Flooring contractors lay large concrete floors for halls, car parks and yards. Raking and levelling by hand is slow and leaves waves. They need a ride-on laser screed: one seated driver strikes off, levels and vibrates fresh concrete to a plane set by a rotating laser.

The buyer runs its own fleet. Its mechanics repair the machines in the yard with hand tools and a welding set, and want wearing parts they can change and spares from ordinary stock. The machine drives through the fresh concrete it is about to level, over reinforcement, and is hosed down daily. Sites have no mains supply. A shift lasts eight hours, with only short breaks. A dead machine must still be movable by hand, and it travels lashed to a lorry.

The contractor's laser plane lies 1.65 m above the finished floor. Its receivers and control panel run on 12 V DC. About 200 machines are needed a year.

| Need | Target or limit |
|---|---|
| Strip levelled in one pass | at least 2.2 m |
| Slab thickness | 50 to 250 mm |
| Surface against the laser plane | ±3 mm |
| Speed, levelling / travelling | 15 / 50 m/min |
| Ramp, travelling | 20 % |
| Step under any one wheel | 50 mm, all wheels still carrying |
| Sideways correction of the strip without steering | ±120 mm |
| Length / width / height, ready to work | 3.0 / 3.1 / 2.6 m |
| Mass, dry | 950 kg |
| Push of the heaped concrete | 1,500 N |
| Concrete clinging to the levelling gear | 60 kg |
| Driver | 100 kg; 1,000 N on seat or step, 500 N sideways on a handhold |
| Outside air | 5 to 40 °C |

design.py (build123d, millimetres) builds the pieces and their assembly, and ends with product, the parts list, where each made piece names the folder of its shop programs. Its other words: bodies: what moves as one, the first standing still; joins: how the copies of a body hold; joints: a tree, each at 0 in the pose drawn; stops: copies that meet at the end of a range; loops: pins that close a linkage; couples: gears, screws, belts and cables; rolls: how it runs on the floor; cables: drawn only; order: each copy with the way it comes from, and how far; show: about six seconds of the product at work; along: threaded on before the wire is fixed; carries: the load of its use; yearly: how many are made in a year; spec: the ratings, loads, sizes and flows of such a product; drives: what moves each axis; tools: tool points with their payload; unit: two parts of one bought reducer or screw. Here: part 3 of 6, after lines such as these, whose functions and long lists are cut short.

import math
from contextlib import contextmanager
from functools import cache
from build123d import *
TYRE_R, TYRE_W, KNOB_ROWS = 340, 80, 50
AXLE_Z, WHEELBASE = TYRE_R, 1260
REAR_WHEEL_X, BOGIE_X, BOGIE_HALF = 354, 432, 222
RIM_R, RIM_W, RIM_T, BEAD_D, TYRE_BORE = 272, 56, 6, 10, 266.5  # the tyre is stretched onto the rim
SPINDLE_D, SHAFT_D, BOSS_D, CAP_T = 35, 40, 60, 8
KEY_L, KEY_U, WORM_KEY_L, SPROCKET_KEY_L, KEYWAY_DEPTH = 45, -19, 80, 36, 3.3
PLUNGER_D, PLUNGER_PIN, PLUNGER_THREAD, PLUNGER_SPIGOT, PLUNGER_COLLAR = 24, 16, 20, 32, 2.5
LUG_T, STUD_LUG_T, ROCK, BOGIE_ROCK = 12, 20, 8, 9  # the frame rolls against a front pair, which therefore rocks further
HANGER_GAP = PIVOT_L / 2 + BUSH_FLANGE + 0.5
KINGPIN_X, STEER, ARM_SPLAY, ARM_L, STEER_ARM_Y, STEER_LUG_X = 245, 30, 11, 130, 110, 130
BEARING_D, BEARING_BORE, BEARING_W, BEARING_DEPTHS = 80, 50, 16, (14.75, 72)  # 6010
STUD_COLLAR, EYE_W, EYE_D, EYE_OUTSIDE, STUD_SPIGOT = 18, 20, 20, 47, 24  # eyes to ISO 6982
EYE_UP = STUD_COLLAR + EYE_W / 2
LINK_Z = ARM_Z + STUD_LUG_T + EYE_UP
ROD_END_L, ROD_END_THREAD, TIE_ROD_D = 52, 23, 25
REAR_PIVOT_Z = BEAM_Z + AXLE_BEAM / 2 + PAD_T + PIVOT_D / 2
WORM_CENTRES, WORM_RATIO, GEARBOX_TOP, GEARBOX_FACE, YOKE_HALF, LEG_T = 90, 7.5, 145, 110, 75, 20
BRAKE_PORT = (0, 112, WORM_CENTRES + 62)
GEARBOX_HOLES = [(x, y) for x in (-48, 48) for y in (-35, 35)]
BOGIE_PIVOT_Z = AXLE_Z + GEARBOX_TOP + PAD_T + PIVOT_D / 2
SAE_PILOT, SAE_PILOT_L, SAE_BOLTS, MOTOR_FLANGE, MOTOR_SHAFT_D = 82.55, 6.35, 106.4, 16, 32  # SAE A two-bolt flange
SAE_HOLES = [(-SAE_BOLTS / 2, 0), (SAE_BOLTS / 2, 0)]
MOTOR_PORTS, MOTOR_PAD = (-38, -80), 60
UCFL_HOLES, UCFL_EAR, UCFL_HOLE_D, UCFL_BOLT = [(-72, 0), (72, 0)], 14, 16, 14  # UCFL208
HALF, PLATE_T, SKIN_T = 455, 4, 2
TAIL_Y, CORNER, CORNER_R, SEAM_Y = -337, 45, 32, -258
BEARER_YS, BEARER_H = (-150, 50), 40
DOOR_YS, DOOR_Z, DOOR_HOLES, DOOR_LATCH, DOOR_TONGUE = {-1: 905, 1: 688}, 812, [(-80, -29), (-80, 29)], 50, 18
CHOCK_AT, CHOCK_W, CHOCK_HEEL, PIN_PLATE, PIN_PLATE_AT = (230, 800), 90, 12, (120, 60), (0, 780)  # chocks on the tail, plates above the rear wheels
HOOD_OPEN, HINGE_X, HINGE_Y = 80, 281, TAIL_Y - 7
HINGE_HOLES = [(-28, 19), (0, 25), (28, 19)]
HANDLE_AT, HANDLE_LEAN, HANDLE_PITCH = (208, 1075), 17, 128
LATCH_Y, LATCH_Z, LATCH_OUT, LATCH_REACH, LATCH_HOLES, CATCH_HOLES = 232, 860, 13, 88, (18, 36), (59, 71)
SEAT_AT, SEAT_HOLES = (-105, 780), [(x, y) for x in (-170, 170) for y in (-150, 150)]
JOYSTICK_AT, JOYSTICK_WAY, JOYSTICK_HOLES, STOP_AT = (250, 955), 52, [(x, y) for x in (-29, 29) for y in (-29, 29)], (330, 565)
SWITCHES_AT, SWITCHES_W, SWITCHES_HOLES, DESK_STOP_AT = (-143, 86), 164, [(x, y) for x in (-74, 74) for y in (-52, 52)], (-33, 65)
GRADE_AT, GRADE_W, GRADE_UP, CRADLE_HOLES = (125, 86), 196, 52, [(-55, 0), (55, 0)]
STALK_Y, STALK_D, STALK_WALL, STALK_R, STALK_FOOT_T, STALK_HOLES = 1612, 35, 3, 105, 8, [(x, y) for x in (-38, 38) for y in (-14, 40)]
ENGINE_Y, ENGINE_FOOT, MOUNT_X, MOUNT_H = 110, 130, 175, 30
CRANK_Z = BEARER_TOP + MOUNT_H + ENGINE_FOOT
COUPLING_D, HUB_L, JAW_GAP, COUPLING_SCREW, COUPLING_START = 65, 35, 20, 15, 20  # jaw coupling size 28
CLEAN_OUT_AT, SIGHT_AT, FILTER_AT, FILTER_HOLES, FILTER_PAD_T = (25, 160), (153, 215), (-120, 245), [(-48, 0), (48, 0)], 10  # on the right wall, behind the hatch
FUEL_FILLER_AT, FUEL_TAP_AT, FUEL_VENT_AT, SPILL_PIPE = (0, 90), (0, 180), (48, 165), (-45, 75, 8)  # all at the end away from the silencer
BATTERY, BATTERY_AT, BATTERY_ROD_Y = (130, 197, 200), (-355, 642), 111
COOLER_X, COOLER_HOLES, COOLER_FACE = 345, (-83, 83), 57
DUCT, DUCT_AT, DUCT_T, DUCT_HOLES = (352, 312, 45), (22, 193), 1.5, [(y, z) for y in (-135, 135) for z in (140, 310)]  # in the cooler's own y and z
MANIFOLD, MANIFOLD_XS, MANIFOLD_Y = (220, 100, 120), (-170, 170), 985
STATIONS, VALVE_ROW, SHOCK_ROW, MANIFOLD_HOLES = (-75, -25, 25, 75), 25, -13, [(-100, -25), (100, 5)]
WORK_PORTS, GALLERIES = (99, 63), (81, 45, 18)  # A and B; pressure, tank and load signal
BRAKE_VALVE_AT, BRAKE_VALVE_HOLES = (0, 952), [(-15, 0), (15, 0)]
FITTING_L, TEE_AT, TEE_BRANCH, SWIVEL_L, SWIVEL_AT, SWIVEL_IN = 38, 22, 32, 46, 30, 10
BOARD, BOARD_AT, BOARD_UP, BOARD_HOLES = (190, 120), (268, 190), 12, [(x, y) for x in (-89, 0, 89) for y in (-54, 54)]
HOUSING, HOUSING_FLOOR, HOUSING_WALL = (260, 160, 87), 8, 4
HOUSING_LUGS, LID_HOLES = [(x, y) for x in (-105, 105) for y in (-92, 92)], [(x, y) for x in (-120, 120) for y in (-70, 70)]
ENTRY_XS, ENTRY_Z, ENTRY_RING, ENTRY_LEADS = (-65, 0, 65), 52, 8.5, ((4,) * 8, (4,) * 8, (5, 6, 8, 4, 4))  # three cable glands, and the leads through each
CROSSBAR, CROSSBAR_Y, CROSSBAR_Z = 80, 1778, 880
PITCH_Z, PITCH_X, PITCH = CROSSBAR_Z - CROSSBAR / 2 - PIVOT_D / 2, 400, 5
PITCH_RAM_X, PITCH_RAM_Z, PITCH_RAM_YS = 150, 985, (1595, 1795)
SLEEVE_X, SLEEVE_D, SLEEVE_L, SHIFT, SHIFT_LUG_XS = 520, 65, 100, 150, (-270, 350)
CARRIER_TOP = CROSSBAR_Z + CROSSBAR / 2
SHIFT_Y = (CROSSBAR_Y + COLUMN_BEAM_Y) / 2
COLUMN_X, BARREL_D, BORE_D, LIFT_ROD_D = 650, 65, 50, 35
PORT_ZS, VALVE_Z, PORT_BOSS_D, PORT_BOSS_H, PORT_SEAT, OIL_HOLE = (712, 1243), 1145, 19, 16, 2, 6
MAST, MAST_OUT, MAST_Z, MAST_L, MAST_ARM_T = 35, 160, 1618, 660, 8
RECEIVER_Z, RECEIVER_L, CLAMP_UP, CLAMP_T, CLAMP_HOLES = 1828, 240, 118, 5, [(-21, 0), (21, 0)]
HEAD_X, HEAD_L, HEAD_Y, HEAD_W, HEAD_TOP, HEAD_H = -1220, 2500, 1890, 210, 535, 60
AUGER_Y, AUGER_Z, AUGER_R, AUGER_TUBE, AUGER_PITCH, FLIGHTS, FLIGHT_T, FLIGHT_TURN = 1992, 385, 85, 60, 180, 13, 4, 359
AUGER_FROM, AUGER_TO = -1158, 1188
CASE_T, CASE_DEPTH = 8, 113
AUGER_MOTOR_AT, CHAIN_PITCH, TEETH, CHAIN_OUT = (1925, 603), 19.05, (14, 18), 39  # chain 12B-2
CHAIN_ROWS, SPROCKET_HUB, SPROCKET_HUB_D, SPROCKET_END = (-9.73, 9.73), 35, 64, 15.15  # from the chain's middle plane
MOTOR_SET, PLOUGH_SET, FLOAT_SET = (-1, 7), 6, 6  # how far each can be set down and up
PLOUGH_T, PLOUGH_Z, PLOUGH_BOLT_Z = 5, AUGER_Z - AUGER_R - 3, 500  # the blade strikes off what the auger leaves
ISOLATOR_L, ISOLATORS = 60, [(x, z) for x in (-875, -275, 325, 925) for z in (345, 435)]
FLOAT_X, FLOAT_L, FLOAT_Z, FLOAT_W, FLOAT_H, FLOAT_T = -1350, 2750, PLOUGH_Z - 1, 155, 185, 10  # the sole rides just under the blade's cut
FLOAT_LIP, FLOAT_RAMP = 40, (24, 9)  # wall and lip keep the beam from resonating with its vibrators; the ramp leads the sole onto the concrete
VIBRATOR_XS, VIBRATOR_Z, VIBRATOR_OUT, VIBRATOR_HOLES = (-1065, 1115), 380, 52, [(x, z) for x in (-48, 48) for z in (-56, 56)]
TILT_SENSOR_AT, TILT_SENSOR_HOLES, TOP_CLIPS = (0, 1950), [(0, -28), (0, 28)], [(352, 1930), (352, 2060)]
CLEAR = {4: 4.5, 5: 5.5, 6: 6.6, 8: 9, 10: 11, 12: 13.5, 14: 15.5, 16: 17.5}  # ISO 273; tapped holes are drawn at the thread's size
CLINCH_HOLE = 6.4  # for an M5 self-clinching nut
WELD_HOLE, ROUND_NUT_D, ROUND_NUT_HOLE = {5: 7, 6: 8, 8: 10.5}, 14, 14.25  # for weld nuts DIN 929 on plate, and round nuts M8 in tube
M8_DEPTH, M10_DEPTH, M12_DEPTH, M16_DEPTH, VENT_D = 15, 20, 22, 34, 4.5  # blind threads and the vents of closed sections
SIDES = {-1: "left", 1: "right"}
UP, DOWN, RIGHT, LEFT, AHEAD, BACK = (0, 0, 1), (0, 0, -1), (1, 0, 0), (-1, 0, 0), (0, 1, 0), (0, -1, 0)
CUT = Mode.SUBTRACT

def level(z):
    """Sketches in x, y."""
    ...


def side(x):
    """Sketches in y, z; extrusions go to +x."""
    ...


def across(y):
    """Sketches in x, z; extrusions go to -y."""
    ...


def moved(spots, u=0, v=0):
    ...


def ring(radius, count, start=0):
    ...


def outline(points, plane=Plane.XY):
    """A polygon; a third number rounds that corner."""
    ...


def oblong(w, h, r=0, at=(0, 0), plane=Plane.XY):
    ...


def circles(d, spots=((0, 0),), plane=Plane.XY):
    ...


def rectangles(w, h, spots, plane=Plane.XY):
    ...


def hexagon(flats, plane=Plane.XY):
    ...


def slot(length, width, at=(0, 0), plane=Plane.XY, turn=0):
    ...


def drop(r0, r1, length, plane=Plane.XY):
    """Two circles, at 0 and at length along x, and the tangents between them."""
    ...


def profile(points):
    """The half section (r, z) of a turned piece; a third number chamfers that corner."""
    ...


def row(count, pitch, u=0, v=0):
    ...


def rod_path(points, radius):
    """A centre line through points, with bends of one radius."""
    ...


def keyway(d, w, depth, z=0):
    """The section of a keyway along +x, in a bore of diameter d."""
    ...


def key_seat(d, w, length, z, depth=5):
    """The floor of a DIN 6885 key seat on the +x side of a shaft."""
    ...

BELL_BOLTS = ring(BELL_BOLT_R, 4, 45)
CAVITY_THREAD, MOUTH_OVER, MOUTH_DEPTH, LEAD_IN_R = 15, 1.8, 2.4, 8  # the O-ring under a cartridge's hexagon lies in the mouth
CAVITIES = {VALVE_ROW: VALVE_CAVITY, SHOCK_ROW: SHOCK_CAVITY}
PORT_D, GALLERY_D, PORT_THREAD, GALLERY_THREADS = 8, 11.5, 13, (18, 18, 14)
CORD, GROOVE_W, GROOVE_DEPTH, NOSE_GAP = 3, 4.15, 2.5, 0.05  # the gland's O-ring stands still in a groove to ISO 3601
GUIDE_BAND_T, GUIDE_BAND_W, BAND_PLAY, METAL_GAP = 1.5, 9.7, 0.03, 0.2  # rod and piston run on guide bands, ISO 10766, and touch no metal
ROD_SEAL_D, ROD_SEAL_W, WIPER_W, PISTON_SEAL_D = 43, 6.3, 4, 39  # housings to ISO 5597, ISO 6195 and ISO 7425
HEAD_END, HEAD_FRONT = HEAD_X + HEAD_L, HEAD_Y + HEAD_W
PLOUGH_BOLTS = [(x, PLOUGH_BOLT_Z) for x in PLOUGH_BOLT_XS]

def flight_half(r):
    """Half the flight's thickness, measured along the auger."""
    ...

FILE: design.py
def screw_surface(r0, r1, low, high, turn):
    """What a section between the curves low(r) and high(r) sweeps out along the auger's helix."""
    radii = [r0 + (r1 - r0) * k / 6 for k in range(7)]
    under, over = [(r, 0, low(r)) for r in radii], [(r, 0, high(r)) for r in radii]
    section = Face(Wire([Edge.make_spline(under), Edge.make_line(under[-1], over[-1]), Edge.make_spline(over[::-1]), Edge.make_line(over[0], under[0])]))
    with BuildPart() as p:
        sweep(section, Edge.make_helix(AUGER_PITCH, AUGER_PITCH * turn / 360, (r0 + r1) / 2), is_frenet=True)
    return p.part


FLIGHT_BORE = AUGER_TUBE / 2 + 0.2


def make_auger_flight():
    return screw_surface(FLIGHT_BORE, AUGER_R, lambda r: -flight_half(r), flight_half, FLIGHT_TURN)


STUB_COLLAR, SPROCKET_KEY = 8, -10
SPROCKET_U = AUGER_FROM - HEAD_X + CASE_T + CHAIN_OUT  # from the tube's end to the chain's middle plane


def stub_root():
    """The spigot that enters the auger tube, and its collar."""
    return [(0, -30), (AUGER_TUBE / 2 - 5.15, -30, 1.5), (AUGER_TUBE / 2 - 5.15, 0), (AUGER_TUBE / 2 - 0.5, 0), (AUGER_TUBE / 2 - 0.5, STUB_COLLAR, 1), (SHAFT_D / 2 - 0.01, STUB_COLLAR)]


def make_drive_stub():
    r, step, end = MOTOR_SHAFT_D / 2 - 0.015, SPROCKET_U - SPROCKET_HUB, SPROCKET_U + 17
    with BuildPart() as p:
        revolve(profile([*stub_root(), (SHAFT_D / 2 - 0.01, step, 0.5), (r, step), (r, end, 1), (0, end)]), Axis.Z)
        extrude(key_seat(MOTOR_SHAFT_D, 10, SPROCKET_KEY_L, SPROCKET_U + SPROCKET_KEY), amount=6, mode=CUT)
    return p.part


def make_idle_stub():
    with BuildPart() as p:
        revolve(profile([*stub_root(), (SHAFT_D / 2 - 0.01, 74, 1.5), (0, 74)]), Axis.Z)
    return p.part


PLOUGH_BEVEL, PLOUGH_LAND = 30, 2


def make_plough():  # the bevel of its edge faces away from the auger; drawn flat, y is up
    x0, x1, rise = HEAD_X + 5, HEAD_END, (PLOUGH_T - PLOUGH_LAND) / math.tan(math.radians(PLOUGH_BEVEL))
    with BuildPart() as p:
        extrude(outline([(x0, PLOUGH_Z), (x1, PLOUGH_Z), (x1, HEAD_TOP - 9), (x0, HEAD_TOP - 9)]), amount=PLOUGH_T)
        for spot in ISOLATORS:
            extrude(slot(CLEAR[10] + 2 * FLOAT_SET, CLEAR[10], spot, turn=90), amount=PLOUGH_T, mode=CUT)  # sets the vibrating beam to the blade
        for spot in PLOUGH_BOLTS:
            extrude(slot(CLEAR[10] + 2 * PLOUGH_SET, CLEAR[10], spot, turn=90), amount=PLOUGH_T, mode=CUT)  # sets the blade to the auger
        extrude(outline([(PLOUGH_Z, 0), (PLOUGH_Z + rise, 0), (PLOUGH_Z, PLOUGH_T - PLOUGH_LAND)], Plane.YZ), amount=HEAD_L, both=True, mode=CUT)
    return p.part


FLOAT_SECTION = [(0, FLOAT_RAMP[1]), (FLOAT_RAMP[0], 0), (FLOAT_W, 0), (FLOAT_W, FLOAT_T), (FLOAT_RAMP[0], FLOAT_T), (FLOAT_T, FLOAT_T + 6),
                 (FLOAT_T, FLOAT_H - FLOAT_T), (FLOAT_LIP, FLOAT_H - FLOAT_T), (FLOAT_LIP, FLOAT_H), (0, FLOAT_H)]
FLOAT_STUDS, FLOAT_BOLTS = moved(ISOLATORS, 0, -FLOAT_Z), [h for x in VIBRATOR_XS for h in moved(VIBRATOR_HOLES, x, VIBRATOR_Z - FLOAT_Z)]


def make_vibrating_beam():
    face = across(FLOAT_T)
    with BuildPart() as p:
        extrude(outline(FLOAT_SECTION, side(FLOAT_X)), amount=FLOAT_L)
        extrude(circles(CLEAR[10], FLOAT_STUDS, face), amount=FLOAT_T, mode=CUT)
        extrude(circles(CLEAR[8], FLOAT_BOLTS, face), amount=FLOAT_T, mode=CUT)
    return p.part


# ---------------------------------------------------------------- bought: fasteners
HEX = {5: (8, 3.5, 4.7), 6: (10, 4, 5.2), 8: (13, 5.3, 6.8), 10: (16, 6.4, 8.4), 12: (18, 7.5, 10.8), 14: (21, 8.8, 12.8), 16: (24, 10, 14.8)}  # flats, head, nut


@cache
def make_hex_bolt(d, length):
    with BuildPart() as p:
        extrude(hexagon(HEX[d][0]), amount=HEX[d][1])
        extrude(circles(d), amount=-length)
    return p.part


@cache
def make_cap_screw(d, length):
    head, key = {5: (8.5, 4), 8: (13, 6), 10: (16, 8), 12: (18, 10)}[d]
    with BuildPart() as p:
        revolve(profile([(0, -length), (d / 2, -length), (d / 2, 0), (head / 2, 0), (head / 2, d, d / 10), (0, d)]), Axis.Z)
        extrude(hexagon(key, level(d)), amount=-0.55 * d, mode=CUT)
    return p.part


@cache
def make_button_screw(d, length):
    head, high, key = {4: (7.6, 2.2, 2.5), 5: (9.5, 2.75, 3), 6: (10.5, 3.3, 4), 8: (14, 4.4, 5)}[d]
    with BuildPart() as p:
        revolve(profile([(0, -length), (d / 2, -length), (d / 2, 0), (head / 2, 0), (head / 2, 0.15 * high), (0.4 * head, 0.65 * high), (0.25 * head, high), (0, high)]), Axis.Z)
        extrude(hexagon(key, level(high)), amount=-0.6 * high, mode=CUT)
    return p.part


@cache
def make_countersunk_screw():
    with BuildPart() as p:
        revolve(profile([(0, -30), (6, -30), (6, -7.44), (13.44, 0), (0, 0)]), Axis.Z)
        extrude(hexagon(8), amount=-4.3, mode=CUT)
    return p.part


@cache
def make_lock_nut(d):
    flats, _, high = HEX[d]
    with BuildPart() as p:
        extrude(hexagon(flats), amount=high)
        extrude(circles(0.9 * flats, plane=level(high)), amount=0.3 * d)
        extrude(circles(d), amount=2 * d, mode=CUT)
    return p.part


@cache
def make_thin_nut(d, flats, high):
    with BuildPart() as p:
        extrude(hexagon(flats), amount=high)
        extrude(circles(d), amount=high, mode=CUT)
    return p.part


@cache
def make_ring(bore, outside, high):
    with BuildPart() as p:
        extrude(circles(outside), amount=high)
        extrude(circles(bore), amount=high, mode=CUT)
    return p.part


@cache
def make_clinch_nut():
    with BuildPart() as p:
        revolve(profile([(2.5, -0.9), (CLINCH_HOLE / 2, -0.9), (CLINCH_HOLE / 2, 0), (4.35, 0), (4.35, 2), (2.5, 2)]), Axis.Z)
    return p.part


@cache
def make_weld_nut(d):
    flats, high = {5: (10, 4), 6: (11, 5), 8: (14, 6.5)}[d]
    with BuildPart() as p:
        extrude(hexagon(flats), amount=high)
        extrude(circles(WELD_HOLE[d] - 0.1), amount=-0.8)
        extrude(circles(d), amount=high, both=True, mode=CUT)
    return p.part


@cache
def make_circlip(groove_d, wide, t):
    with BuildPart() as p:
        revolve(oblong(wide, t, 0, ((groove_d - wide) / 2, t / 2), Plane.XZ), Axis.Z, 335)
    return p.part


@cache
def make_rod(d, length):
    with BuildPart() as p:
        revolve(profile([(0, -length), (d / 2, -length, 0.6), (d / 2, 0), (0, 0)]), Axis.Z)
    return p.part


@cache
def make_shoulder_screw(d, length):
    """ISO 7379; z = 0 is the end of the shoulder."""
    thread, thread_l, head, high, key = {10: (8, 9, 16, 7, 5), 16: (12, 18, 24, 11, 8)}[d]
    r, top = d / 2 - 0.015, length + high
    with BuildPart() as p:
        revolve(profile([(0, -thread_l), (thread / 2, -thread_l), (thread / 2, 0), (r, 0), (r, length), (head / 2, length), (head / 2, top, 1), (0, top)]), Axis.Z)
        extrude(hexagon(key, level(top)), amount=-0.55 * high, mode=CUT)
    return p.part


@cache
def make_key(w, length):
    with BuildPart() as p:
        extrude(slot(length, w, turn=90), amount=8)
    return p.part


@cache
def make_o_ring(bore):
    with BuildPart() as p:
        Torus((bore + CORD) / 2, CORD / 2)
    return p.part


@cache
def make_seal(*half):
    """A seal by its half section; its lips are drawn as they stand when free."""
    with BuildPart() as p:
        revolve(profile(half), Axis.Z)
    return p.part


LIP_R, HEEL_R, SEAL_BACK_R = LIFT_ROD_D / 2 - 0.5, LIFT_ROD_D / 2 + 0.1, ROD_SEAL_D / 2
ROD_SEAL = (LIP_R, -2.6), (18.4, -2.6), (19.4, 0.4), (20.6, -2.6), (SEAL_BACK_R, -2.6), (SEAL_BACK_R, ROD_SEAL_W / 2), (HEEL_R, ROD_SEAL_W / 2)
WIPER = (18, -WIPER_W / 2), (SEAL_BACK_R, -WIPER_W / 2), (SEAL_BACK_R, WIPER_W / 2), (19.8, WIPER_W / 2), (18.3, 5), (LIP_R, 5)
PISTON_SEAL = (PISTON_SEAL_D / 2, -2, 1.2), (BORE_D / 2 + 0.7, -2, 1), (BORE_D / 2 + 0.7, 2, 1), (PISTON_SEAL_D / 2, 2, 1.2)


@cache
def make_guide_band(bore):
    with BuildPart() as p:
        revolve(oblong(GUIDE_BAND_T, GUIDE_BAND_W - 0.1, 0, ((bore + GUIDE_BAND_T) / 2, 0), Plane.XZ), Axis.Z, 354)
    return p.part


@cache
def make_threaded_fitting(d, thread, flats, body, high, bore=0):
    """A male thread below z = 0, a hexagon, and a round body above it."""
    with BuildPart() as p:
        extrude(hexagon(flats), amount=min(8, 0.6 * flats))
        extrude(circles(d), amount=-thread)
        extrude(circles(body), amount=high)
        if bore:
            extrude(circles(bore), amount=high + thread, both=True, mode=CUT)
    return p.part


@cache
def make_tee(d, flats, bore):
    """A hose fitting with a branch toward +x."""
    branch = side(0).shift_origin((0, 0, TEE_AT))
    with BuildPart() as p:
        add(make_threaded_fitting(d, 11, flats, d + 3, FITTING_L))
        extrude(circles(d + 2, plane=branch), amount=TEE_BRANCH)
        extrude(circles(bore), amount=FITTING_L, both=True, mode=CUT)
        extrude(circles(bore - 1, plane=branch), amount=TEE_BRANCH, mode=CUT)
    return p.part


def make_swivel_tee():
    """Its nut alone turns, onto the end of a hose fitting; the branch points to +x."""
    branch = side(0).shift_origin((0, 0, SWIVEL_AT))
    with BuildPart() as p:
        extrude(hexagon(19), amount=SWIVEL_IN + 5)
        extrude(circles(16), amount=SWIVEL_L)
        extrude(circles(15, plane=branch), amount=TEE_BRANCH)
        extrude(circles(16), amount=SWIVEL_IN, mode=CUT)
        extrude(circles(8), amount=SWIVEL_L, mode=CUT)
        extrude(circles(7, plane=branch), amount=TEE_BRANCH, mode=CUT)
    return p.part


@cache
def make_bobbin(high, d, below, above):
    with BuildPart() as p:
        revolve(profile([(0, -below), (d / 2, -below), (d / 2, 0), (25, 0), (25, 3), (23, high / 2), (25, high - 3), (25, high), (d / 2, high), (d / 2, high + above), (0, high + above)]), Axis.Z)
    return p.part


@cache
def make_star_knob(length, d=10):
    with BuildPart() as p:
        extrude(circles(46, plane=level(14)), amount=14)
        extrude(circles(16, ring(27, 6), level(14)), amount=14, mode=CUT)
        fillet(p.edges().group_by(Axis.Z)[-1], 2)
        extrude(circles(20), amount=14)
        extrude(circles(d), amount=-length)
    return p.part


# ---------------------------------------------------------------- bought: running gear and hydraulics
@cache
def make_tyre():
    half = [(TYRE_BORE, RIM_W / 2 - 1), (RIM_R + 6, RIM_W / 2 + 0.5), (RIM_R + 9, 36), (300, TYRE_W / 2), (322, TYRE_W / 2), (332, 32), (337.5, 19), (337.8, 16), (331, 15), (331, 10), (TYRE_R, 9)]
    shoulder = [(330.5, 12), (326, 27), (313, 37), (313, 45), (345, 45), (345, 12)]
    with BuildPart() as p:
        revolve(profile(half + [(r, -u) for r, u in half[::-1]]), Axis.Z)
        grooves = []
        for k in range(KNOB_ROWS):
            middle, edge = Plane.XZ.rotated((0, 0, 360 * (k + 0.5) / KNOB_ROWS)), Plane.XZ.rotated((0, 0, 360 * k / KNOB_ROWS))
            grooves += [*oblong(14, 22, 0, (TYRE_R - 2, 0), middle).faces(), *outline(shoulder, edge).faces(), *outline([(r, -u) for r, u in shoulder], edge).faces()]
        extrude([f.moved(Location(f.normal_at() * -6)) for f in grooves], amount=12, mode=CUT)
    return p.part


@cache
def make_plunger():  # its lever swings clear over the hub's cap
    with BuildPart() as p:
        add(make_threaded_fitting(PLUNGER_D, PLUNGER_THREAD, 27, 21, 56))
        extrude(circles(PLUNGER_PIN), amount=-PLUNGER_THREAD - 14)
        extrude(circles(8, [(0, 49)], Plane.XZ), amount=-66)
    return p.part


@cache
def make_bearing_ring(outer):
    return make_ring(60.2, BEARING_D, BEARING_W) if outer else make_ring(BEARING_BORE, 60, BEARING_W)


@cache
def make_flange_bearing():
    with BuildPart() as p:
        for turn in (0, 180):
            extrude(Rot(0, 0, turn) * drop(48, 15.5, UCFL_HOLES[1][0]), amount=UCFL_EAR)
        revolve(profile([(0, 0), (50, 0), (50, 36, 5), (0, 36)]), Axis.Z)
        extrude(circles(70.1), amount=36, mode=CUT)
        extrude(circles(UCFL_HOLE_D, UCFL_HOLES), amount=UCFL_EAR, mode=CUT)
    return p.part


INSERT_SCREWS, INSERT_SCREW_Z = ring(1, 3, 120)[:2], 43


@cache
def make_bearing_insert():
    with BuildPart() as p:
        revolve(profile([(SHAFT_D / 2, 2, 1), (26.5, 2), (26.5, 8), (35, 8), (35, 33), (26.5, 33), (26.5, 51, 1), (SHAFT_D / 2, 51, 1)]), Axis.Z)
        for c in INSERT_SCREWS:
            extrude(circles(8, plane=Plane((0, 0, INSERT_SCREW_Z), z_dir=(*c, 0))), amount=30, mode=CUT)
    return p.part


@cache
def make_orbital_motor(gears):
    """z = 0 is the flange's face; gears is the width of the roller gear set."""
    end = -112 - gears
    with BuildPart() as p:
        revolve(profile([(0, end), (44, end, 3), (44, end + 11), (43, end + 12), (44, end + 13), (44, -100), (43, -99), (44, -98), (44, -84), (40, -60), (40, 0), (SAE_PILOT / 2 - 0.02, 0),
                         (SAE_PILOT / 2 - 0.02, SAE_PILOT_L, 0.5), (33, SAE_PILOT_L), (33, 5), (0, 5)]), Axis.Z)
        for turn in (0, 180):
            extrude(Rot(0, 0, turn) * drop(50, 13, SAE_BOLTS / 2), amount=-MOTOR_FLANGE)
        extrude(oblong(44, 76, 8, (0, sum(MOTOR_PORTS) / 2), Plane.XZ), amount=-MOTOR_PAD)
        extrude(circles(18, [(0, z) for z in MOTOR_PORTS], across(MOTOR_PAD)), amount=PORT_THREAD, mode=CUT)
        for x, y in ring(33, 7, 90):
            extrude(Pos(x, y) * hexagon(14, level(end)), amount=-6)
        extrude(circles(CLEAR[12], SAE_HOLES), amount=-MOTOR_FLANGE, mode=CUT)
        extrude(circles(35.1, plane=level(6)), amount=-96, mode=CUT)
        extrude(circles(54.2, plane=level(-19.9)), amount=-20.2, mode=CUT)
    return p.part


@cache
def make_motor_shaft():
    r = MOTOR_SHAFT_D / 2 - 0.015
    with BuildPart() as p:
        revolve(profile([(0, -89.9), (17.5, -89.9), (17.5, -40), (27, -40), (27, -20), (17.5, -20), (17.5, 7), (r, 7), (r, 64, 1), (0, 64)]), Axis.Z)
        extrude(key_seat(MOTOR_SHAFT_D, 9.96, 38, 33), amount=8)
    return p.part


@cache
def make_gearbox():
    pad = across(-GEARBOX_FACE).shift_origin((0, -GEARBOX_FACE, WORM_CENTRES))
    with BuildPart() as p:
        extrude(outline([(-92, GEARBOX_TOP, 6), (-92, -100, 30), (92, -100, 30), (92, GEARBOX_TOP, 6)], Plane.YZ), amount=58, both=True)
        for s in SIDES:
            extrude(circles(140, plane=side(s * 58)), amount=s * 6)
        extrude(rectangles(8, 110, row(5, 20, 0, -15), across(-92)), amount=-5, mode=CUT)
        extrude(circles(132, plane=pad), amount=-24)
        extrude(circles(SAE_PILOT + 0.05, plane=pad), amount=-7, mode=CUT)
        extrude(circles(90, [(0, WORM_CENTRES)], across(92)), amount=-38)  # brake
        extrude(circles(14, [BRAKE_PORT[:2]], level(WORM_CENTRES)), amount=BRAKE_PORT[2] - WORM_CENTRES)
        extrude(circles(12, SAE_HOLES, pad), amount=-M12_DEPTH, mode=CUT)
        extrude(circles(10, GEARBOX_HOLES, level(GEARBOX_TOP)), amount=-20, mode=CUT)
        extrude(circles(44.2, plane=pad), amount=-170.1, mode=CUT)
        extrude(circles(138, plane=Plane.YZ), amount=20.1, both=True, mode=CUT)
        extrude(circles(60.1, plane=Plane.YZ), amount=70, both=True, mode=CUT)
    return p.part


@cache
def make_worm():
    with BuildPart() as p:
        revolve(profile([(MOTOR_SHAFT_D / 2, 8), (22, 8), (22, 170), (0, 170), (0, 65), (MOTOR_SHAFT_D / 2, 65)]), Axis.Z)
        extrude(keyway(MOTOR_SHAFT_D, 10, KEYWAY_DEPTH, 8), amount=50, mode=CUT)
    return p.part


@cache
def make_worm_wheel():
    with BuildPart() as p:
        revolve(profile([(SHAFT_D / 2, -66), (30, -66), (30, -20), (67.5, -20), (67.5, 20), (30, 20), (30, 66), (SHAFT_D / 2, 66)]), Axis.Z)
        extrude(keyway(SHAFT_D, 12, KEYWAY_DEPTH), amount=66, both=True, mode=CUT)
    return p.part


RAM_PORT = 55
ram_ports = lambda length: (44, length - 20)


@cache
def make_ram_barrel(length, turn=0, valved=False):
    """x runs from the eye toward the rod; the ports point to +y, turned about x."""
    with BuildPart() as p:
        extrude(drop(EYE_OUTSIDE / 2, 14, 20), amount=EYE_W / 2, both=True)
        extrude(circles(50, plane=side(24)), amount=length - 24)
        extrude(circles(17, [(u, 0) for u in ram_ports(length)], Plane.XZ.rotated((turn, 0, 0))), amount=-RAM_PORT)
        if valved:
            extrude(oblong(length - 40, 30, 4, (sum(ram_ports(length)) / 2, 0), Plane.XZ.rotated((turn, 0, 0))), amount=10 - RAM_PORT)  # its counterbalance valves
        extrude(circles(20.1, plane=side(36)), amount=length, mode=CUT)
        extrude(circles(EYE_D), amount=EYE_W, both=True, mode=CUT)
    return p.part


@cache
def make_ram_rod(length):
    """The rod runs from the eye toward -x."""
    with BuildPart() as p:
        extrude(circles(EYE_OUTSIDE), amount=EYE_W / 2, both=True)
        extrude(circles(19.9, plane=side(-14)), amount=14 - length)
        extrude(circles(EYE_D), amount=EYE_W, both=True, mode=CUT)
    return p.part


@cache
def make_rod_end():
    with BuildPart() as p:
        add(make_ram_rod(ROD_END_L - 1))
        extrude(circles(25, plane=side(-ROD_END_L)), amount=30)
        extrude(circles(16, plane=side(-ROD_END_L)), amount=ROD_END_THREAD, mode=CUT)
    return p.part


VALVE_HIGH, COIL_ZS, COIL_PLUG = 112, (34, 80), 36


@cache
def make_cartridge(row, flats, high):
    """What screws into a cavity of the manifold; the tall ones carry two coils."""
    thread, lands, _ = CAVITIES[row]
    with BuildPart() as p:
        add(make_threaded_fitting(thread, CAVITY_THREAD - 1, flats, 16, high))
        for bore, depth in lands[1:]:
            extrude(circles(bore - 0.05), amount=1.5 - depth)
        for z in (*GALLERIES[:2], *WORK_PORTS) if row == VALVE_ROW else WORK_PORTS[:1]:
            revolve(oblong(5, 10, 0, (7.5, z - MANIFOLD[2]), Plane.XZ), Axis.Z, mode=CUT)
        for z in COIL_ZS if row == VALVE_ROW else ():
            extrude(circles(38, plane=level(z)), amount=21, both=True)
            extrude(oblong(14, 16, 0, (0, z), Plane.XZ), amount=COIL_PLUG)
    return p.part


BRAKE_VALVE, BRAKE_COIL_Z = (50, 40, 96), 122
BRAKE_INLETS, BRAKE_OUTLETS = [(-8 * s, 28, z) for s, z in zip(SIDES, GALLERIES)], [(12 * s, -32, 15) for s in SIDES]


def make_brake_valve():
    with BuildPart() as p:
        extrude(oblong(*BRAKE_VALVE[:2], 3), amount=BRAKE_VALVE[2])
        extrude(circles(16), amount=BRAKE_COIL_Z + 30)
        extrude(circles(38, plane=level(BRAKE_COIL_Z)), amount=21, both=True)
        extrude(oblong(14, 16, 0, (0, BRAKE_COIL_Z), Plane.XZ), amount=COIL_PLUG)
        for x, y, z in BRAKE_INLETS + BRAKE_OUTLETS:
            extrude(circles(13, [(x, z)], Plane.XZ), amount=-y)
        extrude(circles(8, BRAKE_VALVE_HOLES), amount=M8_DEPTH, mode=CUT)
    return p.part


ELBOW_OUT, ELBOW_REACH, LOAD_VALVE, LOAD_PORTS, LOAD_PORT_OUT, LOAD_STUD = 16, 26, (34, 66, 56), [(-18, 50), (18, 50)], 62, (8, -10)


@cache
def make_elbow():
    with BuildPart() as p:
        extrude(hexagon(17), amount=ELBOW_OUT + 8)
        extrude(circles(12), amount=-10)
        extrude(circles(13, [(0, ELBOW_OUT)], Plane.XZ), amount=-ELBOW_REACH)
        extrude(circles(OIL_HOLE, plane=level(-10)), amount=ELBOW_OUT + 13, mode=CUT)
        extrude(circles(OIL_HOLE - 0.5, [(0, ELBOW_OUT)], Plane.XZ), amount=-ELBOW_REACH, mode=CUT)
    return p.part

@cache
def make_load_valve():
    with BuildPart() as p:
        extrude(oblong(*LOAD_VALVE[:2], 4, plane=level(LOAD_STUD[0])), amount=LOAD_VALVE[2])
        extrude(circles(12, plane=level(LOAD_STUD[0])), amount=LOAD_STUD[1] - LOAD_STUD[0])
        extrude(circles(17, LOAD_PORTS, Plane.YZ), amount=LOAD_PORT_OUT)
    return p.part


# ---------------------------------------------------------------- bought: power pack, all of it
ENGINE_FEET = [(s * MOUNT_X, y - ENGINE_Y) for s in SIDES for y in BEARER_YS]


def make_engine():
    """The origin is where the crankshaft leaves the case, toward +y."""
    with BuildPart() as p:
        extrude(outline([(-135, -ENGINE_FOOT), (135, -ENGINE_FOOT), (135, 40), (60, 120), (-60, 120), (-135, 40)], Plane.XZ), amount=270)
        extrude(oblong(2 * MOUNT_X + 44, 250, 15, (0, -160), level(-ENGINE_FOOT)), amount=10)
        for s in SIDES:
            bank = Plane((0, -140 + s * 15, 0), AHEAD, (s, 0, 1))
            extrude(oblong(110, 100, 25, plane=bank), amount=225)
            for k in range(7):
                extrude(oblong(150, 135, 25, plane=bank.offset(135 + 12 * k)), amount=5)
            extrude(oblong(120, 85, 20, plane=bank.offset(225)), amount=35)
        extrude(circles(76, [(165, -50)], across(-110)), amount=110)  # starter
        extrude(circles(76, [(-160, -50)], across(-120)), amount=85)  # oil filter
        extrude(circles(CLEAR[8], ENGINE_FEET, level(-ENGINE_FOOT)), amount=10, mode=CUT)
        extrude(circles(110, plane=Plane.XZ), amount=5, mode=CUT)
        extrude(circles(10, BELL_BOLTS, Plane.XZ), amount=24, mode=CUT)
        extrude(circles(35.1, plane=Plane.XZ), amount=250.1, mode=CUT)
        extrude(circles(54.2, plane=across(-39.9)), amount=20.2, mode=CUT)
    return p.part


def make_engine_cowl():
    with BuildPart() as p:
        extrude(outline([(-150, -115, 60), (150, -115, 60), (205, 130, 50), (-205, 130, 50)], across(-270)), amount=85)
        fillet(p.edges().group_by(Axis.Y)[0], 20)
        extrude(circles(190, [(0, 0)], across(-355)), amount=8)
    return p.part


def make_air_cleaner():
    with BuildPart() as p:
        extrude(oblong(90, 120, 15, (0, -140), level(120)), amount=115)
        extrude(oblong(270, 210, 40, (0, -115), level(235)), amount=80)
        fillet(p.edges().group_by(Axis.Z)[-1], 25)
    return p.part


def make_silencer():
    with BuildPart() as p:
        extrude(circles(104, [(-335, 185)], Plane.YZ), amount=190, both=True)
        fillet(p.edges().filter_by(GeomType.CIRCLE), 15)
        extrude(circles(32, [(-150, -335), (150, -335)], level(130)), amount=30)
        extrude(circles(40, [(0, 1115 - CRANK_Z)], across(-350)), amount=110)
        extrude(circles(34, [(0, 1115 - CRANK_Z)], across(-400)), amount=60, mode=CUT)
    return p.part


@cache
def make_keyed_shaft(inside, outside, d, key):
    """The shaft of engine or pump: it stands out along +z, with its key toward +x."""
    r = d / 2 - 0.015
    with BuildPart() as p:
        revolve(profile([(0, -inside), (17.5, -inside), (17.5, -60), (27, -60), (27, -40), (17.5, -40), (17.5, 8), (r, 8), (r, outside, 1), (0, outside)]), Axis.Z)
        extrude(key_seat(d, key - 0.04, outside - 18, outside / 2 + 6, key / 2), amount=0.92 * key)
    return p.part


def jaws(z, high, start, count=4):
    """Jaws of 30 degrees, the first about the angle start."""
    with BuildPart(mode=Mode.PRIVATE) as p:
        for k in range(count):
            revolve(oblong(COUPLING_D / 2 - 19.2, high, 0, ((COUPLING_D / 2 + 18.8) / 2, z + high / 2), Plane.XZ.rotated((0, 0, start - 15 + 360 * k / count))), Axis.Z, 30)
    return p.part


@cache
def make_jaw_hub(d, key, start):
    with BuildPart() as p:
        extrude(circles(COUPLING_D), amount=HUB_L)
        add(jaws(HUB_L, JAW_GAP - 2.5, start))
        extrude(circles(d), amount=HUB_L, mode=CUT)
        extrude(keyway(d, key, key / 2), amount=HUB_L, mode=CUT)
        extrude(circles(8, [(0, COUPLING_SCREW)], Plane.XZ), amount=COUPLING_D, mode=CUT)
    return p.part


def make_spider():  # as wide as its spacer pips
    with BuildPart() as p:
        add(make_ring(30, COUPLING_D - 1, JAW_GAP - 0.2))
        add(jaws(0, JAW_GAP, 0, 8), mode=CUT)
    return p.part


PUMP_L, PUMP_OUTLET, PUMP_INLET, PUMP_DRAIN, PUMP_SIGNAL = 195, 34, (0, -28, -230), (0, 95, -50), (45, 84, -135)
RELIEF, RELIEF_SCREWS, RELIEF_OUTLET = (70, 44, 50), [(-26, 0), (26, 0)], (-65, 0, 25)


def make_pump():
    with BuildPart() as p:
        extrude(oblong(86, 130, 24), amount=-PUMP_L)
        extrude(oblong(40, 80, 5, (0, -135), Plane.XZ), amount=-100)  # load-sensing regulator
        extrude(circles(13, [PUMP_SIGNAL[1:]], Plane.YZ), amount=PUMP_SIGNAL[0], both=True)
        for turn in (0, 180):
            extrude(Rot(0, 0, turn) * drop(46, 13, SAE_BOLTS / 2), amount=-MOTOR_FLANGE)
        extrude(circles(SAE_PILOT - 0.04), amount=SAE_PILOT_L)
        extrude(circles(42, [PUMP_INLET[:2]]), amount=PUMP_INLET[2])
        extrude(circles(17, [(0, PUMP_DRAIN[2])], Plane.XZ), amount=-PUMP_DRAIN[1])
        extrude(circles(GALLERY_D, [(0, PUMP_OUTLET)], level(-PUMP_L)), amount=PORT_THREAD, mode=CUT)
        extrude(circles(8, moved(RELIEF_SCREWS, 0, PUMP_OUTLET), level(-PUMP_L)), amount=M10_DEPTH, mode=CUT)
        extrude(circles(CLEAR[10], SAE_HOLES), amount=-MOTOR_FLANGE, mode=CUT)
        extrude(circles(35.1, plane=level(7)), amount=-177.1, mode=CUT)
        extrude(circles(54.2, plane=level(-39.9)), amount=-20.2, mode=CUT)
    return p.part


def make_relief_valve():
    """The pump's oil passes straight through it; z = 0 lies on the pump's outlet."""
    cap = Plane((0, RELIEF[1] / 2, RELIEF[2] / 2), RIGHT, AHEAD)
    with BuildPart() as p:
        extrude(oblong(*RELIEF[:2], 3), amount=RELIEF[2])
        extrude(hexagon(24, cap), amount=12)
        extrude(circles(18, plane=cap), amount=30)
        extrude(circles(21, [RELIEF_OUTLET[1:]], Plane.YZ), amount=RELIEF_OUTLET[0])
        extrude(circles(GALLERY_D), amount=RELIEF[2], mode=CUT)
        extrude(circles(18, plane=level(RELIEF[2])), amount=-PORT_THREAD, mode=CUT)
        extrude(circles(CLEAR[8], RELIEF_SCREWS), amount=RELIEF[2], mode=CUT)
    return p.part


COOLER_PORTS, COOLER_END = [(25, 110), (25, 160), (25, 290)], 175


def make_cooler():
    middle = sum(BEARER_YS) / 2
    with BuildPart() as p:
        extrude(rectangles(190, 44, [(0, y - middle) for y in BEARER_YS]), amount=5)
        extrude(oblong(64, 290, 4, (25, 0), level(5)), amount=325)
        extrude(rectangles(250, 7, [(0, 50 + 14 * k) for k in range(18)], side(COOLER_FACE)), amount=-8, mode=CUT)
        extrude(circles(6, DUCT_HOLES, side(COOLER_FACE)), amount=-14, mode=CUT)
        extrude(circles(260, [(0, 170)], side(-7)), amount=-35)
        extrude(circles(90, [(0, 170)], side(-42)), amount=-25)
        extrude(circles(26, COOLER_PORTS, Plane.XZ), amount=-COOLER_END)
        extrude(circles(CLEAR[8], [(x, y - middle) for x in COOLER_HOLES for y in BEARER_YS]), amount=5, mode=CUT)
    return p.part


FILTER_FOOT_T, FILTER_INLET, FILTER_OUTLET = 8, (-60, 0, 55), (15, 55, 55)


def make_return_filter():
    """z stands off the tank's wall, and y is up; the can screws off downward."""
    axis = FILTER_INLET[2]
    with BuildPart() as p:
        extrude(oblong(120, 36, 6), amount=FILTER_FOOT_T)
        extrude(oblong(70, 50, 6), amount=100)
        extrude(circles(96, [(0, axis)], across(-25)), amount=150)
        fillet(p.edges().group_by(Axis.Y)[0], 10)
        extrude(circles(26, [FILTER_INLET[1:]], Plane.YZ), amount=FILTER_INLET[0])
        extrude(circles(26, [FILTER_OUTLET[::2]], Plane.XZ), amount=-FILTER_OUTLET[1])
        extrude(circles(CLEAR[8], FILTER_HOLES), amount=FILTER_FOOT_T, mode=CUT)
    return p.part


@cache
def make_dip_pipe(thread, flats, length):
    with BuildPart() as p:
        add(make_threaded_fitting(thread, 18, flats, flats - 3, 45))
        extrude(circles(thread - 4), amount=-length)
        extrude(circles(thread - 7), amount=length, both=True, mode=CUT)
    return p.part


@cache
def make_filler_cap():
    with BuildPart() as p:
        revolve(profile([(0, 0), (28, 0), (28, -13), (35, -13), (35, 10, 3), (0, 10)]), Axis.Z)
        extrude(circles(12, ring(39, 10), level(-13)), amount=23, mode=CUT)
    return p.part


def make_spill_tray():
    x, end, z = SPILL_PIPE
    with BuildPart() as p:
        revolve(profile([(28.2, 0), (58, 0), (62, 20), (59, 20), (55.5, 3), (33, 3), (33, 12), (28.2, 12)]), Axis.Z)
        extrude(circles(10, [(x, z)], across(end)), amount=end - 33)
        extrude(circles(6, [(x, z)], across(end)), amount=end - 25, mode=CUT)
    return p.part


BATTERY_POSTS, BATTERY_TOP = [(42, -70), (42, 70)], BATTERY[2] + 18


def make_battery():
    with BuildPart() as p:
        extrude(oblong(*BATTERY[:2], 6), amount=BATTERY[2])
        extrude(circles(18, BATTERY_POSTS), amount=BATTERY_TOP)
    return p.part


FUSE_STUD, FUSE_TOP, FUSE_W, FUSE_SCREW = 36, 8, 30, (-18, -8)


def make_main_fuse():
    """It clamps on the battery's plus post, whose top is z = 0."""
    with BuildPart() as p:
        extrude(oblong(FUSE_W, 78, 3, (0, 12), level(-16)), amount=16 + FUSE_TOP)
        extrude(circles(18), amount=-16, mode=CUT)
        extrude(oblong(2, 30, 0, (0, -15)), amount=16, both=True, mode=CUT)
        extrude(circles(CLEAR[6], [FUSE_SCREW], Plane.YZ), amount=-FUSE_W, mode=CUT)
        extrude(circles(6, [FUSE_SCREW], Plane.YZ), amount=FUSE_W, mode=CUT)
    return p.part


def make_board_box():
    w, d, h = HOUSING
    with BuildPart() as p:
        extrude(oblong(w, d, 10), amount=h)
        extrude(rectangles(24, 26, [(x, y - math.copysign(3, y)) for x, y in HOUSING_LUGS]), amount=HOUSING_WALL)
        with BuildSketch(level(HOUSING_FLOOR)):
            RectangleRounded(w - 2 * HOUSING_WALL, d - 2 * HOUSING_WALL, 6)
            add(circles(18, LID_HOLES), mode=CUT)
        extrude(amount=h, mode=CUT)
        extrude(circles(CLEAR[5], HOUSING_LUGS), amount=HOUSING_WALL, mode=CUT)
        extrude(circles(5, LID_HOLES, level(h)), amount=-14, mode=CUT)
        extrude(circles(4, BOARD_HOLES, level(HOUSING_FLOOR)), amount=-7, mode=CUT)
        extrude(circles(32, [(x, ENTRY_Z) for x in ENTRY_XS], across(d / 2)), amount=HOUSING_WALL, mode=CUT)
    return p.part


def make_board_cover():  # its gasket lies in a groove underneath
    with BuildPart() as p:
        extrude(oblong(*HOUSING[:2], 10), amount=HOUSING_WALL)
        extrude(circles(CLEAR[5], LID_HOLES), amount=HOUSING_WALL, mode=CUT)
    return p.part


@cache
def make_cable_gland(leads):
    with BuildPart() as p:
        add(make_threaded_fitting(32, 8, 36, 34, 30))
        for d, (u, v) in zip(leads, ring(ENTRY_RING, len(leads))):
            extrude(circles(d + 0.2, [(-u, v)]), amount=30, both=True, mode=CUT)
    return p.part


@cache
def make_spacer():
    with BuildPart() as p:
        extrude(hexagon(7), amount=BOARD_UP)
        extrude(circles(4), amount=-6)
        extrude(circles(4, plane=level(BOARD_UP)), amount=-9, mode=CUT)
    return p.part


@cache
def make_grommet(hole, t, wall=2.5):
    r = hole / 2
    with BuildPart() as p:
        revolve(profile([(r - wall, -1.5), (r + 1.5, -1.5), (r + 1.5, 0), (r, 0), (r, t), (r + 1.5, t), (r + 1.5, t + 1.5), (r - wall, t + 1.5)]), Axis.Z)
    return p.part


@cache
def make_edge_trim(w, h, r):
    with BuildPart() as p:
        extrude(oblong(w, h, r), amount=PLATE_T)
        for z in (-1.5, PLATE_T):
            extrude(oblong(w + 3, h + 3, r + 1.5, plane=level(z)), amount=1.5)
        extrude(oblong(w - 5, h - 5, r - 2.5), amount=PLATE_T + 1.5, both=True, mode=CUT)
    return p.part


CLIP_T, CLIP_EYE = 1.2, (22, 7)


@cache
def make_cable_clip():
    with BuildPart() as p:
        extrude(oblong(18, 34, 3, (0, 8)), amount=CLIP_T)
        extrude(circles(13, [CLIP_EYE], Plane.YZ), amount=6, both=True)
        extrude(circles(7.2, [CLIP_EYE], Plane.YZ), amount=6, both=True, mode=CUT)
        extrude(circles(10.5), amount=CLIP_T, mode=CUT)
    return p.part


# ---------------------------------------------------------------- bought: body fittings and controls
HINGE_OUT = TAIL_Y - HINGE_Y


def hinge_leaf(s, knuckles):
    """x is the pin; the leaf lies on the plane y = HINGE_OUT, above (s = 1) or below the pin."""
    with BuildPart() as p:
        extrude(outline([(-40, s * 7), (40, s * 7), (40, s * 33, 4), (-40, s * 33, 4)], across(HINGE_OUT)), amount=3)
        for x0, x1 in knuckles:
            extrude(circles(12, plane=side(x0)), amount=x1 - x0)
            extrude(outline([(2, 0), (5.9, 0), (HINGE_OUT, s * 8), (HINGE_OUT - 3, s * 8)], side(x0)), amount=x1 - x0)
        extrude(circles(CLEAR[5], [(x, s * z) for x, z in HINGE_HOLES], Plane.XZ), amount=-HINGE_OUT, mode=CUT)
    return p.part


@cache
def make_hinge_base():
    with BuildPart() as p:
        add(hinge_leaf(-1, [(-40, -20.2), (20.2, 40)]))
        extrude(circles(6, plane=Plane.YZ), amount=40, both=True)
    return p.part


@cache
def make_hinge_leaf():
    heel = Rot(-HOOD_OPEN, 0, 0) * outline([(HINGE_OUT - 3, 0), (-4, 0), (0, -14), (HINGE_OUT - 3, -14)], Plane.YZ)  # meets the base when the hood is open
    with BuildPart() as p:
        add(hinge_leaf(1, [(-20, 20)]))
        extrude(heel, amount=19, both=True)
        extrude(circles(6.1, plane=Plane.YZ), amount=40, both=True, mode=CUT)
    return p.part


def strut_end(length, d, bore=0):
    """One half of the gas spring, from its eye along x."""
    with BuildPart() as p:
        extrude(drop(9, 4, 24), amount=4, both=True)
        extrude(circles(d, plane=side(24)), amount=length - 24)
        extrude(circles(10.1), amount=4, both=True, mode=CUT)
        if bore:
            extrude(circles(bore, plane=side(30)), amount=length, mode=CUT)
    return p.part


def make_strut_tube():
    return strut_end(300, 19, 8.1)


def make_strut_rod():
    return strut_end(490, 8)


LATCH_GRIP = 6
LATCH_OPEN = 180 - math.degrees(math.asin((LATCH_GRIP + 2.5) / LATCH_REACH))


@cache
def make_latch():
    """z stands off the side plate, y is up; the origin lies under the loop's pivot."""
    with BuildPart() as p:
        extrude(oblong(30, 72, 3, (0, 10)), amount=2.5)
        extrude(oblong(18, 40, 3, (0, -10)), amount=LATCH_OUT + LATCH_GRIP)
        extrude(circles(CLEAR[5], [(0, z) for z in LATCH_HOLES]), amount=2.5, mode=CUT)
        extrude(circles(5.1, [(0, LATCH_OUT)], Plane.YZ), amount=20, both=True, mode=CUT)
    return p.part


@cache
def make_latch_grip():
    with BuildPart() as p:
        extrude(outline([(-7, -30), (-7, -78), (-15, -84), (-15, -94, 3), (15, -94, 3), (15, -84), (7, -78), (7, -30)], level(LATCH_OUT + LATCH_GRIP)), amount=-9)
    return p.part


@cache
def make_latch_loop():
    with BuildPart() as p:
        path = oblong(38, LATCH_REACH, 4, (0, LATCH_REACH / 2), level(LATCH_OUT)).wire()
        sweep(circles(5, plane=Plane(path @ 0, z_dir=path % 0)), path)
    return p.part


@cache
def make_latch_catch():
    top = LATCH_REACH - 2.5
    with BuildPart() as p:
        extrude(oblong(24, top - 52, 0, (0, (top + 52) / 2)), amount=2.5)
        extrude(oblong(24, 7, 0, (0, top - 3.5)), amount=LATCH_OUT + 2)
        extrude(circles(CLEAR[5], [(0, z) for z in CATCH_HOLES]), amount=2.5, mode=CUT)
    return p.part


@cache
def make_handle():
    half = HANDLE_PITCH / 2
    with BuildPart() as p:
        sweep(slot(20, 13, (half, 0), turn=90), rod_path([(half, 0, 0), (half, 0, 38), (-half, 0, 38), (-half, 0, 0)], 18))
        extrude(circles(6, [(half, 0), (-half, 0)]), amount=14, mode=CUT)
    return p.part


@cache
def make_door_latch():
    behind = SKIN_T + PLATE_T + 0.3
    with BuildPart() as p:
        extrude(oblong(24, 72, 5), amount=9)
        extrude(oblong(14, 36, 3, plane=level(9)), amount=-4, mode=CUT)
        extrude(outline([(0, 0), (8, 0), (8, -behind), (DOOR_TONGUE, -behind), (DOOR_TONGUE, -behind - 3), (0, -behind - 3)], Plane.XZ), amount=6, both=True)  # tongue
        extrude(circles(4, [(0, -26), (0, 26)]), amount=7.5, mode=CUT)
    return p.part


def make_seat():
    pad = lambda z, w, y0, y1, r: oblong(w, y1 - y0, r, (0, (y0 + y1) / 2), level(z))
    with BuildPart() as p:
        loft([pad(0, 440, -250, 195, 60), pad(30, 484, -272, 215, 75), pad(65, 488, -272, 218, 78), pad(88, 460, -258, 204, 70), pad(96, 410, -235, 178, 55)])
        loft([pad(40, 470, -262, -20, 60), pad(110, 500, -286, -45, 65), pad(190, 504, -298, -100, 62), pad(280, 490, -310, -155, 55), pad(340, 440, -310, -192, 45), pad(368, 370, -298, -218, 32), pad(376, 300, -284, -236, 20)])
        hollow = [oblong(w, 300, 70, (0, y + 150), level(z)) for z, w, y in ((80, 330, -130), (190, 370, -170), (300, 360, -210), (390, 330, -245))]
        loft(hollow, mode=CUT)
        extrude(circles(8, SEAT_HOLES), amount=20, mode=CUT)
        extrude(circles(40), amount=12, mode=CUT)  # presence switch
    return p.part


def make_joystick():
    with BuildPart() as p:
        extrude(oblong(76, 76, 8), amount=5)
        extrude(circles(50), amount=-55)
        revolve(profile([(0, 5), (28, 5), (22, 18), (24, 22), (15, 34), (8, 42), (8, 95), (0, 95)]), Axis.Z)
        loft([circles(d, plane=Plane((0, y, z), RIGHT, (0, lean, 1))) for d, y, z, lean in ((24, 0, 90, 0), (32, 8, 135, 0.25), (34, 22, 175, 0.45), (50, 38, 200, 0.6), (40, 46, 212, 0.6))])
        extrude(circles(CLEAR[5], JOYSTICK_HOLES), amount=5, mode=CUT)
    return p.part


def make_stop_button():
    with BuildPart() as p:
        revolve(profile([(0, -45), (9, -45), (9, -14), (11, -14), (11, 0), (15, 0), (15, 12), (10, 12), (10, 22), (20, 22), (20, 34, 4), (0, 36)]), Axis.Z)
    return p.part


def make_switch_panel():
    with BuildPart() as p:
        extrude(oblong(SWITCHES_W, 122, 8), amount=6)
        extrude(oblong(SWITCHES_W - 36, 80, 5), amount=-25)
        extrude(oblong(64, 30, 3, (-34, 26), level(6)), amount=4)  # hour meter and lamps
        extrude(circles(24, [(20, 26), (54, 26)], level(6)), amount=14)  # key switch, auger speed
        extrude(circles(13, row(6, 24, 0, -22), level(6)), amount=6)
        extrude(circles(5, row(6, 24, 0, -22), level(6)), amount=24)
        extrude(circles(CLEAR[5], SWITCHES_HOLES), amount=6, mode=CUT)
    return p.part


GRADE_BOX = (GRADE_W, 142, 84)


def make_grade_panel():
    w, d, h = GRADE_BOX
    with BuildPart() as p:
        Box(w, d, h)
        fillet(p.edges().filter_by(Axis.Z), 18)
        fillet(p.edges().filter_by(Plane.XY), 6)
        extrude(oblong(w - 30, d - 30, 8, plane=level(h / 2)), amount=-3, mode=CUT)
        extrude(oblong(w - 20, d - 20, 8, plane=level(h / 2 - 3)), amount=-3, mode=CUT)
        for s in SIDES:
            extrude(circles(10, plane=side(s * w / 2)), amount=-s * 18, mode=CUT)
    return p.part


def make_grade_keypad():
    w, d, h = GRADE_BOX
    with BuildPart() as p:
        extrude(oblong(w - 30, d - 30, 8, plane=level(h / 2 - 3)), amount=4)
        extrude(oblong(w - 20, d - 20, 8, plane=level(h / 2 - 3)), amount=-3)
        extrude(rectangles(56, 30, row(2, 80, 0, 26), level(h / 2 + 1)), amount=-1, mode=CUT)
        extrude(circles(22, row(2, 90, 0, -26), level(h / 2)), amount=14)
        extrude(circles(7, row(2, 30, 0, -26), level(h / 2)), amount=18)
    return p.part


RECEIVER_PLUG = (0, 135, 5)


@cache
def make_receiver():
    """Drawn round the mast's axis, with its face toward +y."""
    with BuildPart() as p:
        extrude(oblong(58, 30, 6, (0, 50)), amount=RECEIVER_L)
        for z in (0, RECEIVER_L - 12):
            extrude(oblong(62, 66, 14, (0, 68), level(z)), amount=12)
        extrude(oblong(34, 19, 0, (0, MAST / 2 + 9.5), level(25)), amount=RECEIVER_L - 50)
        extrude(circles(11, [(0, RECEIVER_PLUG[2] + 1)], across(RECEIVER_PLUG[1])), amount=40)
        extrude(circles(5, moved(CLAMP_HOLES, 0, CLAMP_UP), across(35)), amount=-15, mode=CUT)
    return p.part


@cache
def make_receiver_window():
    with BuildPart() as p:
        extrude(outline([(-29, 65), (29, 65), (29, 99, 13), (-29, 99, 13)], level(12)), amount=RECEIVER_L - 24)
        extrude(circles(42, [(0, RECEIVER_L / 2)], across(99)), amount=-16)
    return p.part


@cache
def make_mast_plug():
    with BuildPart() as p:
        extrude(oblong(MAST, MAST, 6), amount=3)
        extrude(oblong(MAST - 5.9, MAST - 5.9, 3), amount=-12)
    return p.part


def make_stalk_plug():
    with BuildPart() as p:
        extrude(circles(STALK_D - 0.5), amount=3)
        extrude(circles(STALK_D - 2 * STALK_WALL + 0.1), amount=-12)
    return p.part


@cache
def make_dust_cap():
    with BuildPart() as p:
        revolve(profile([(1.5, 0), (4, 0), (4, -10), (14, -10, 2), (14, -42), (10.5, -42), (10.5, -14), (1.5, -14)]), Axis.Z)
    return p.part


@cache
def make_chock():
    """Its base is z = 0; the origin lies in the hole through its heel."""
    with BuildPart() as p:
        extrude(outline([(-30, 0), (200, 0), (200, 6), (60, 100), (40, 100), (40, CHOCK_HEEL), (-30, CHOCK_HEEL)], Plane.XZ), amount=CHOCK_W / 2, both=True)
        extrude(circles(CLEAR[8]), amount=CHOCK_HEEL, mode=CUT)
    return p.part


@cache
def make_pin_plate():
    with BuildPart() as p:
        extrude(oblong(*PIN_PLATE, 5), amount=1)
    return p.part


LAMP_STUD = (8, -10)


def make_lamp():
    with BuildPart() as p:
        add(Pos(0, 0, LAMP_STUD[0]) * make_threaded_fitting(8, LAMP_STUD[0] - LAMP_STUD[1], 17, 14, 16))
        extrude(oblong(108, 92, 14, (0, 62), across(62)), amount=52)
        fillet(p.edges().group_by(Axis.Y)[-1], 5)
        extrude(oblong(60, 30, 5, (0, 3), level(18)), amount=50)
    return p.part


SENSOR_FOOT_T, SENSOR_PLUG = 4, (30, 0, 14)


def make_tilt_sensor():  # its two bolts keep its axis square to the head
    with BuildPart() as p:
        extrude(oblong(44, 72, 8), amount=SENSOR_FOOT_T)
        extrude(oblong(44, 36, 5), amount=26)
        extrude(circles(12, [SENSOR_PLUG[1:]], Plane.YZ), amount=SENSOR_PLUG[0])
        extrude(circles(CLEAR[6], TILT_SENSOR_HOLES), amount=SENSOR_FOOT_T, mode=CUT)
    return p.part


# ---------------------------------------------------------------- bought: head
def tip_radius(teeth):
    return CHAIN_PITCH / 2 / math.sin(math.pi / teeth) + 4


SPROCKET_SCREW = Plane((0, 0, -25), z_dir=(1, 1, 0))


@cache
def make_sprocket(teeth):
    tip = tip_radius(teeth)
    with BuildPart() as p:
        for z in CHAIN_ROWS:
            extrude(circles(2 * tip, plane=level(z)), amount=SPROCKET_END - CHAIN_ROWS[1], both=True)
        extrude([(Rot(0, 0, 360 * k / teeth) * Pos(tip - 4, 0) * drop(6.1, 9, 6)).face() for k in range(teeth)], amount=SPROCKET_END, both=True, mode=CUT)
        extrude(circles(SPROCKET_HUB_D, plane=level(SPROCKET_END)), amount=-SPROCKET_END - SPROCKET_HUB)
        extrude(circles(MOTOR_SHAFT_D), amount=SPROCKET_HUB, both=True, mode=CUT)
        extrude(keyway(MOTOR_SHAFT_D, 10, KEYWAY_DEPTH), amount=SPROCKET_HUB, both=True, mode=CUT)
        extrude(circles(8, plane=SPROCKET_SCREW), amount=SPROCKET_HUB_D, mode=CUT)
    return p.part


CHAIN_LINE = Vector(0, AUGER_Y, AUGER_Z) - Vector(0, *AUGER_MOTOR_AT)


def make_chain():
    loop = lambda more: drop(tip_radius(TEETH[0]) + more, tip_radius(TEETH[1]) + more, CHAIN_LINE.length)
    with BuildPart() as p:
        extrude(loop(4), amount=21, both=True)
        for z in CHAIN_ROWS:
            extrude(Pos(0, 0, z) * loop(0), amount=5.84, both=True, mode=CUT)
        extrude(loop(-12), amount=21, both=True, mode=CUT)
    return p.part


VIBRATOR_BOX = 74


@cache
def make_vibrator():
    with BuildPart() as p:
        extrude(circles(88, plane=Plane.YZ), amount=115, both=True)
        fillet(p.edges().filter_by(GeomType.CIRCLE), 12)
        extrude(oblong(124, 134, 10, plane=across(-VIBRATOR_OUT)), amount=-10)
        extrude(oblong(100, 50, 0, plane=across(-VIBRATOR_OUT)), amount=-30)
        extrude(oblong(64, 70, 6), amount=VIBRATOR_BOX)
        extrude(circles(CLEAR[8], VIBRATOR_HOLES, across(-VIBRATOR_OUT)), amount=-10, mode=CUT)
        extrude(circles(12), amount=VIBRATOR_BOX, mode=CUT)  # cable entry
        extrude(circles(15.1, plane=Plane.YZ), amount=106, both=True, mode=CUT)
        for s in SIDES:
            extrude(circles(80, plane=side(s * 72)), amount=s * 34, mode=CUT)
    return p.part


@cache
def make_vibrator_rotor():
    with BuildPart() as p:
        extrude(circles(15, plane=Plane.YZ), amount=104, both=True)
        for s in SIDES:
            extrude(circles(50, [(0, -13)], side(s * 72.1)), amount=s * 26)
    return p.part


# ---------------------------------------------------------------- places, joins and order of assembly
AT, BODIES, JOINS, GROUPS, BENCH = {}, {"frame": []}, [], [], [[]]


def at(origin, z=UP, x=None, y=None):
    """A place by its origin, its z axis, and its x or y axis."""
    return Location(Plane(origin=origin, x_dir=Vector(y).cross(Vector(z)) if y else x, z_dir=z))


def on(place, spots, z=0, turn=False):
    """Places at spots in a place's own x and y, z above it; turn: they point the other way."""
    return [place * Pos(*c, z) * Rot(180 * turn, 0, 0) for c in spots]


def axis_of(place, s=1):
    return tuple(round(s * v, 6) + 0.0 for v in Plane(place).z_dir)


def copy_of(name, body, place):
    AT.setdefault(name, []).append(place)
    BODIES.setdefault(body, []).append(f"{name}-{len(AT[name])}")
    return BODIES[body][-1]


def step(copies, way, travel):
    BENCH[-1].append({"put": copies, "path": way} if isinstance(way, list) else {"put": copies, "from": way, "travel": travel})


def fit(name, body, places, way=1, travel=60, **joins):
    """Fits copies of a piece. way: the direction they come from, 1 or -1 along their own z, or a path. joins: weld=[copies], press=[copies] and so on."""
    places, ways = places if isinstance(places, list) else [places], {}
    for place in places:
        ways.setdefault(axis_of(place, way) if isinstance(way, int) else 0, []).append(copy_of(name, body, place))
    for direction, copies in ways.items():
        step(copies, direction or way, travel)
    copies = [c for group in ways.values() for c in group]
    JOINS.extend([c, other, kind] for kind, others in joins.items() for other in others for c in copies)
    return copies


def fit_unit(parts, way, travel=100):
    """Fits the parts (name, body, place) of one bought unit."""
    copies = [copy_of(*part) for part in parts]
    step(copies, way, travel)
    return copies


@contextmanager
def aside(name, way, travel=200):
    """What is fitted inside is built on the bench, and then goes in as one."""
    BENCH.append([])
    yield
    GROUPS.append({"group": name, "steps": BENCH.pop()})
    step(["@" + name], way, travel)


HOME = Location()
outward = lambda s, x, y=0, z=0: at((s * x, y, z), (s, 0, 0), y=UP)  # a place on a side face: y is up
on_side = lambda s, x, spots: [outward(s, x, *c) for c in spots]
REAR_PIVOT = at((0, 0, REAR_PIVOT_Z), BACK, y=UP)
BOGIE_PIVOTS = {s: at((s * BOGIE_X, WHEELBASE, BOGIE_PIVOT_Z), AHEAD, y=UP) for s in SIDES}
PITCH_PIVOTS = {s: at((s * PITCH_X, CROSSBAR_Y, PITCH_Z), (s, 0, 0), y=DOWN) for s in SIDES}
HANGER_MIDDLE = HANGER_GAP + LUG_T / 2
PITCH_EYES = [at((PITCH_RAM_X, y, PITCH_RAM_Z), RIGHT, AHEAD) for y in PITCH_RAM_YS]
SHIFT_EYES = [at((x, SHIFT_Y, CARRIER_TOP + STUD_LUG_T), UP, (-s, 0, 0)) for s, x in zip(SIDES, SHIFT_LUG_XS)]
STEER_EYES = [at((STEER_LUG_X, STEER_ARM_Y, LINK_Z + EYE_UP), DOWN, LEFT), at((-KINGPIN_X, STEER_ARM_Y, LINK_Z - EYE_UP))]
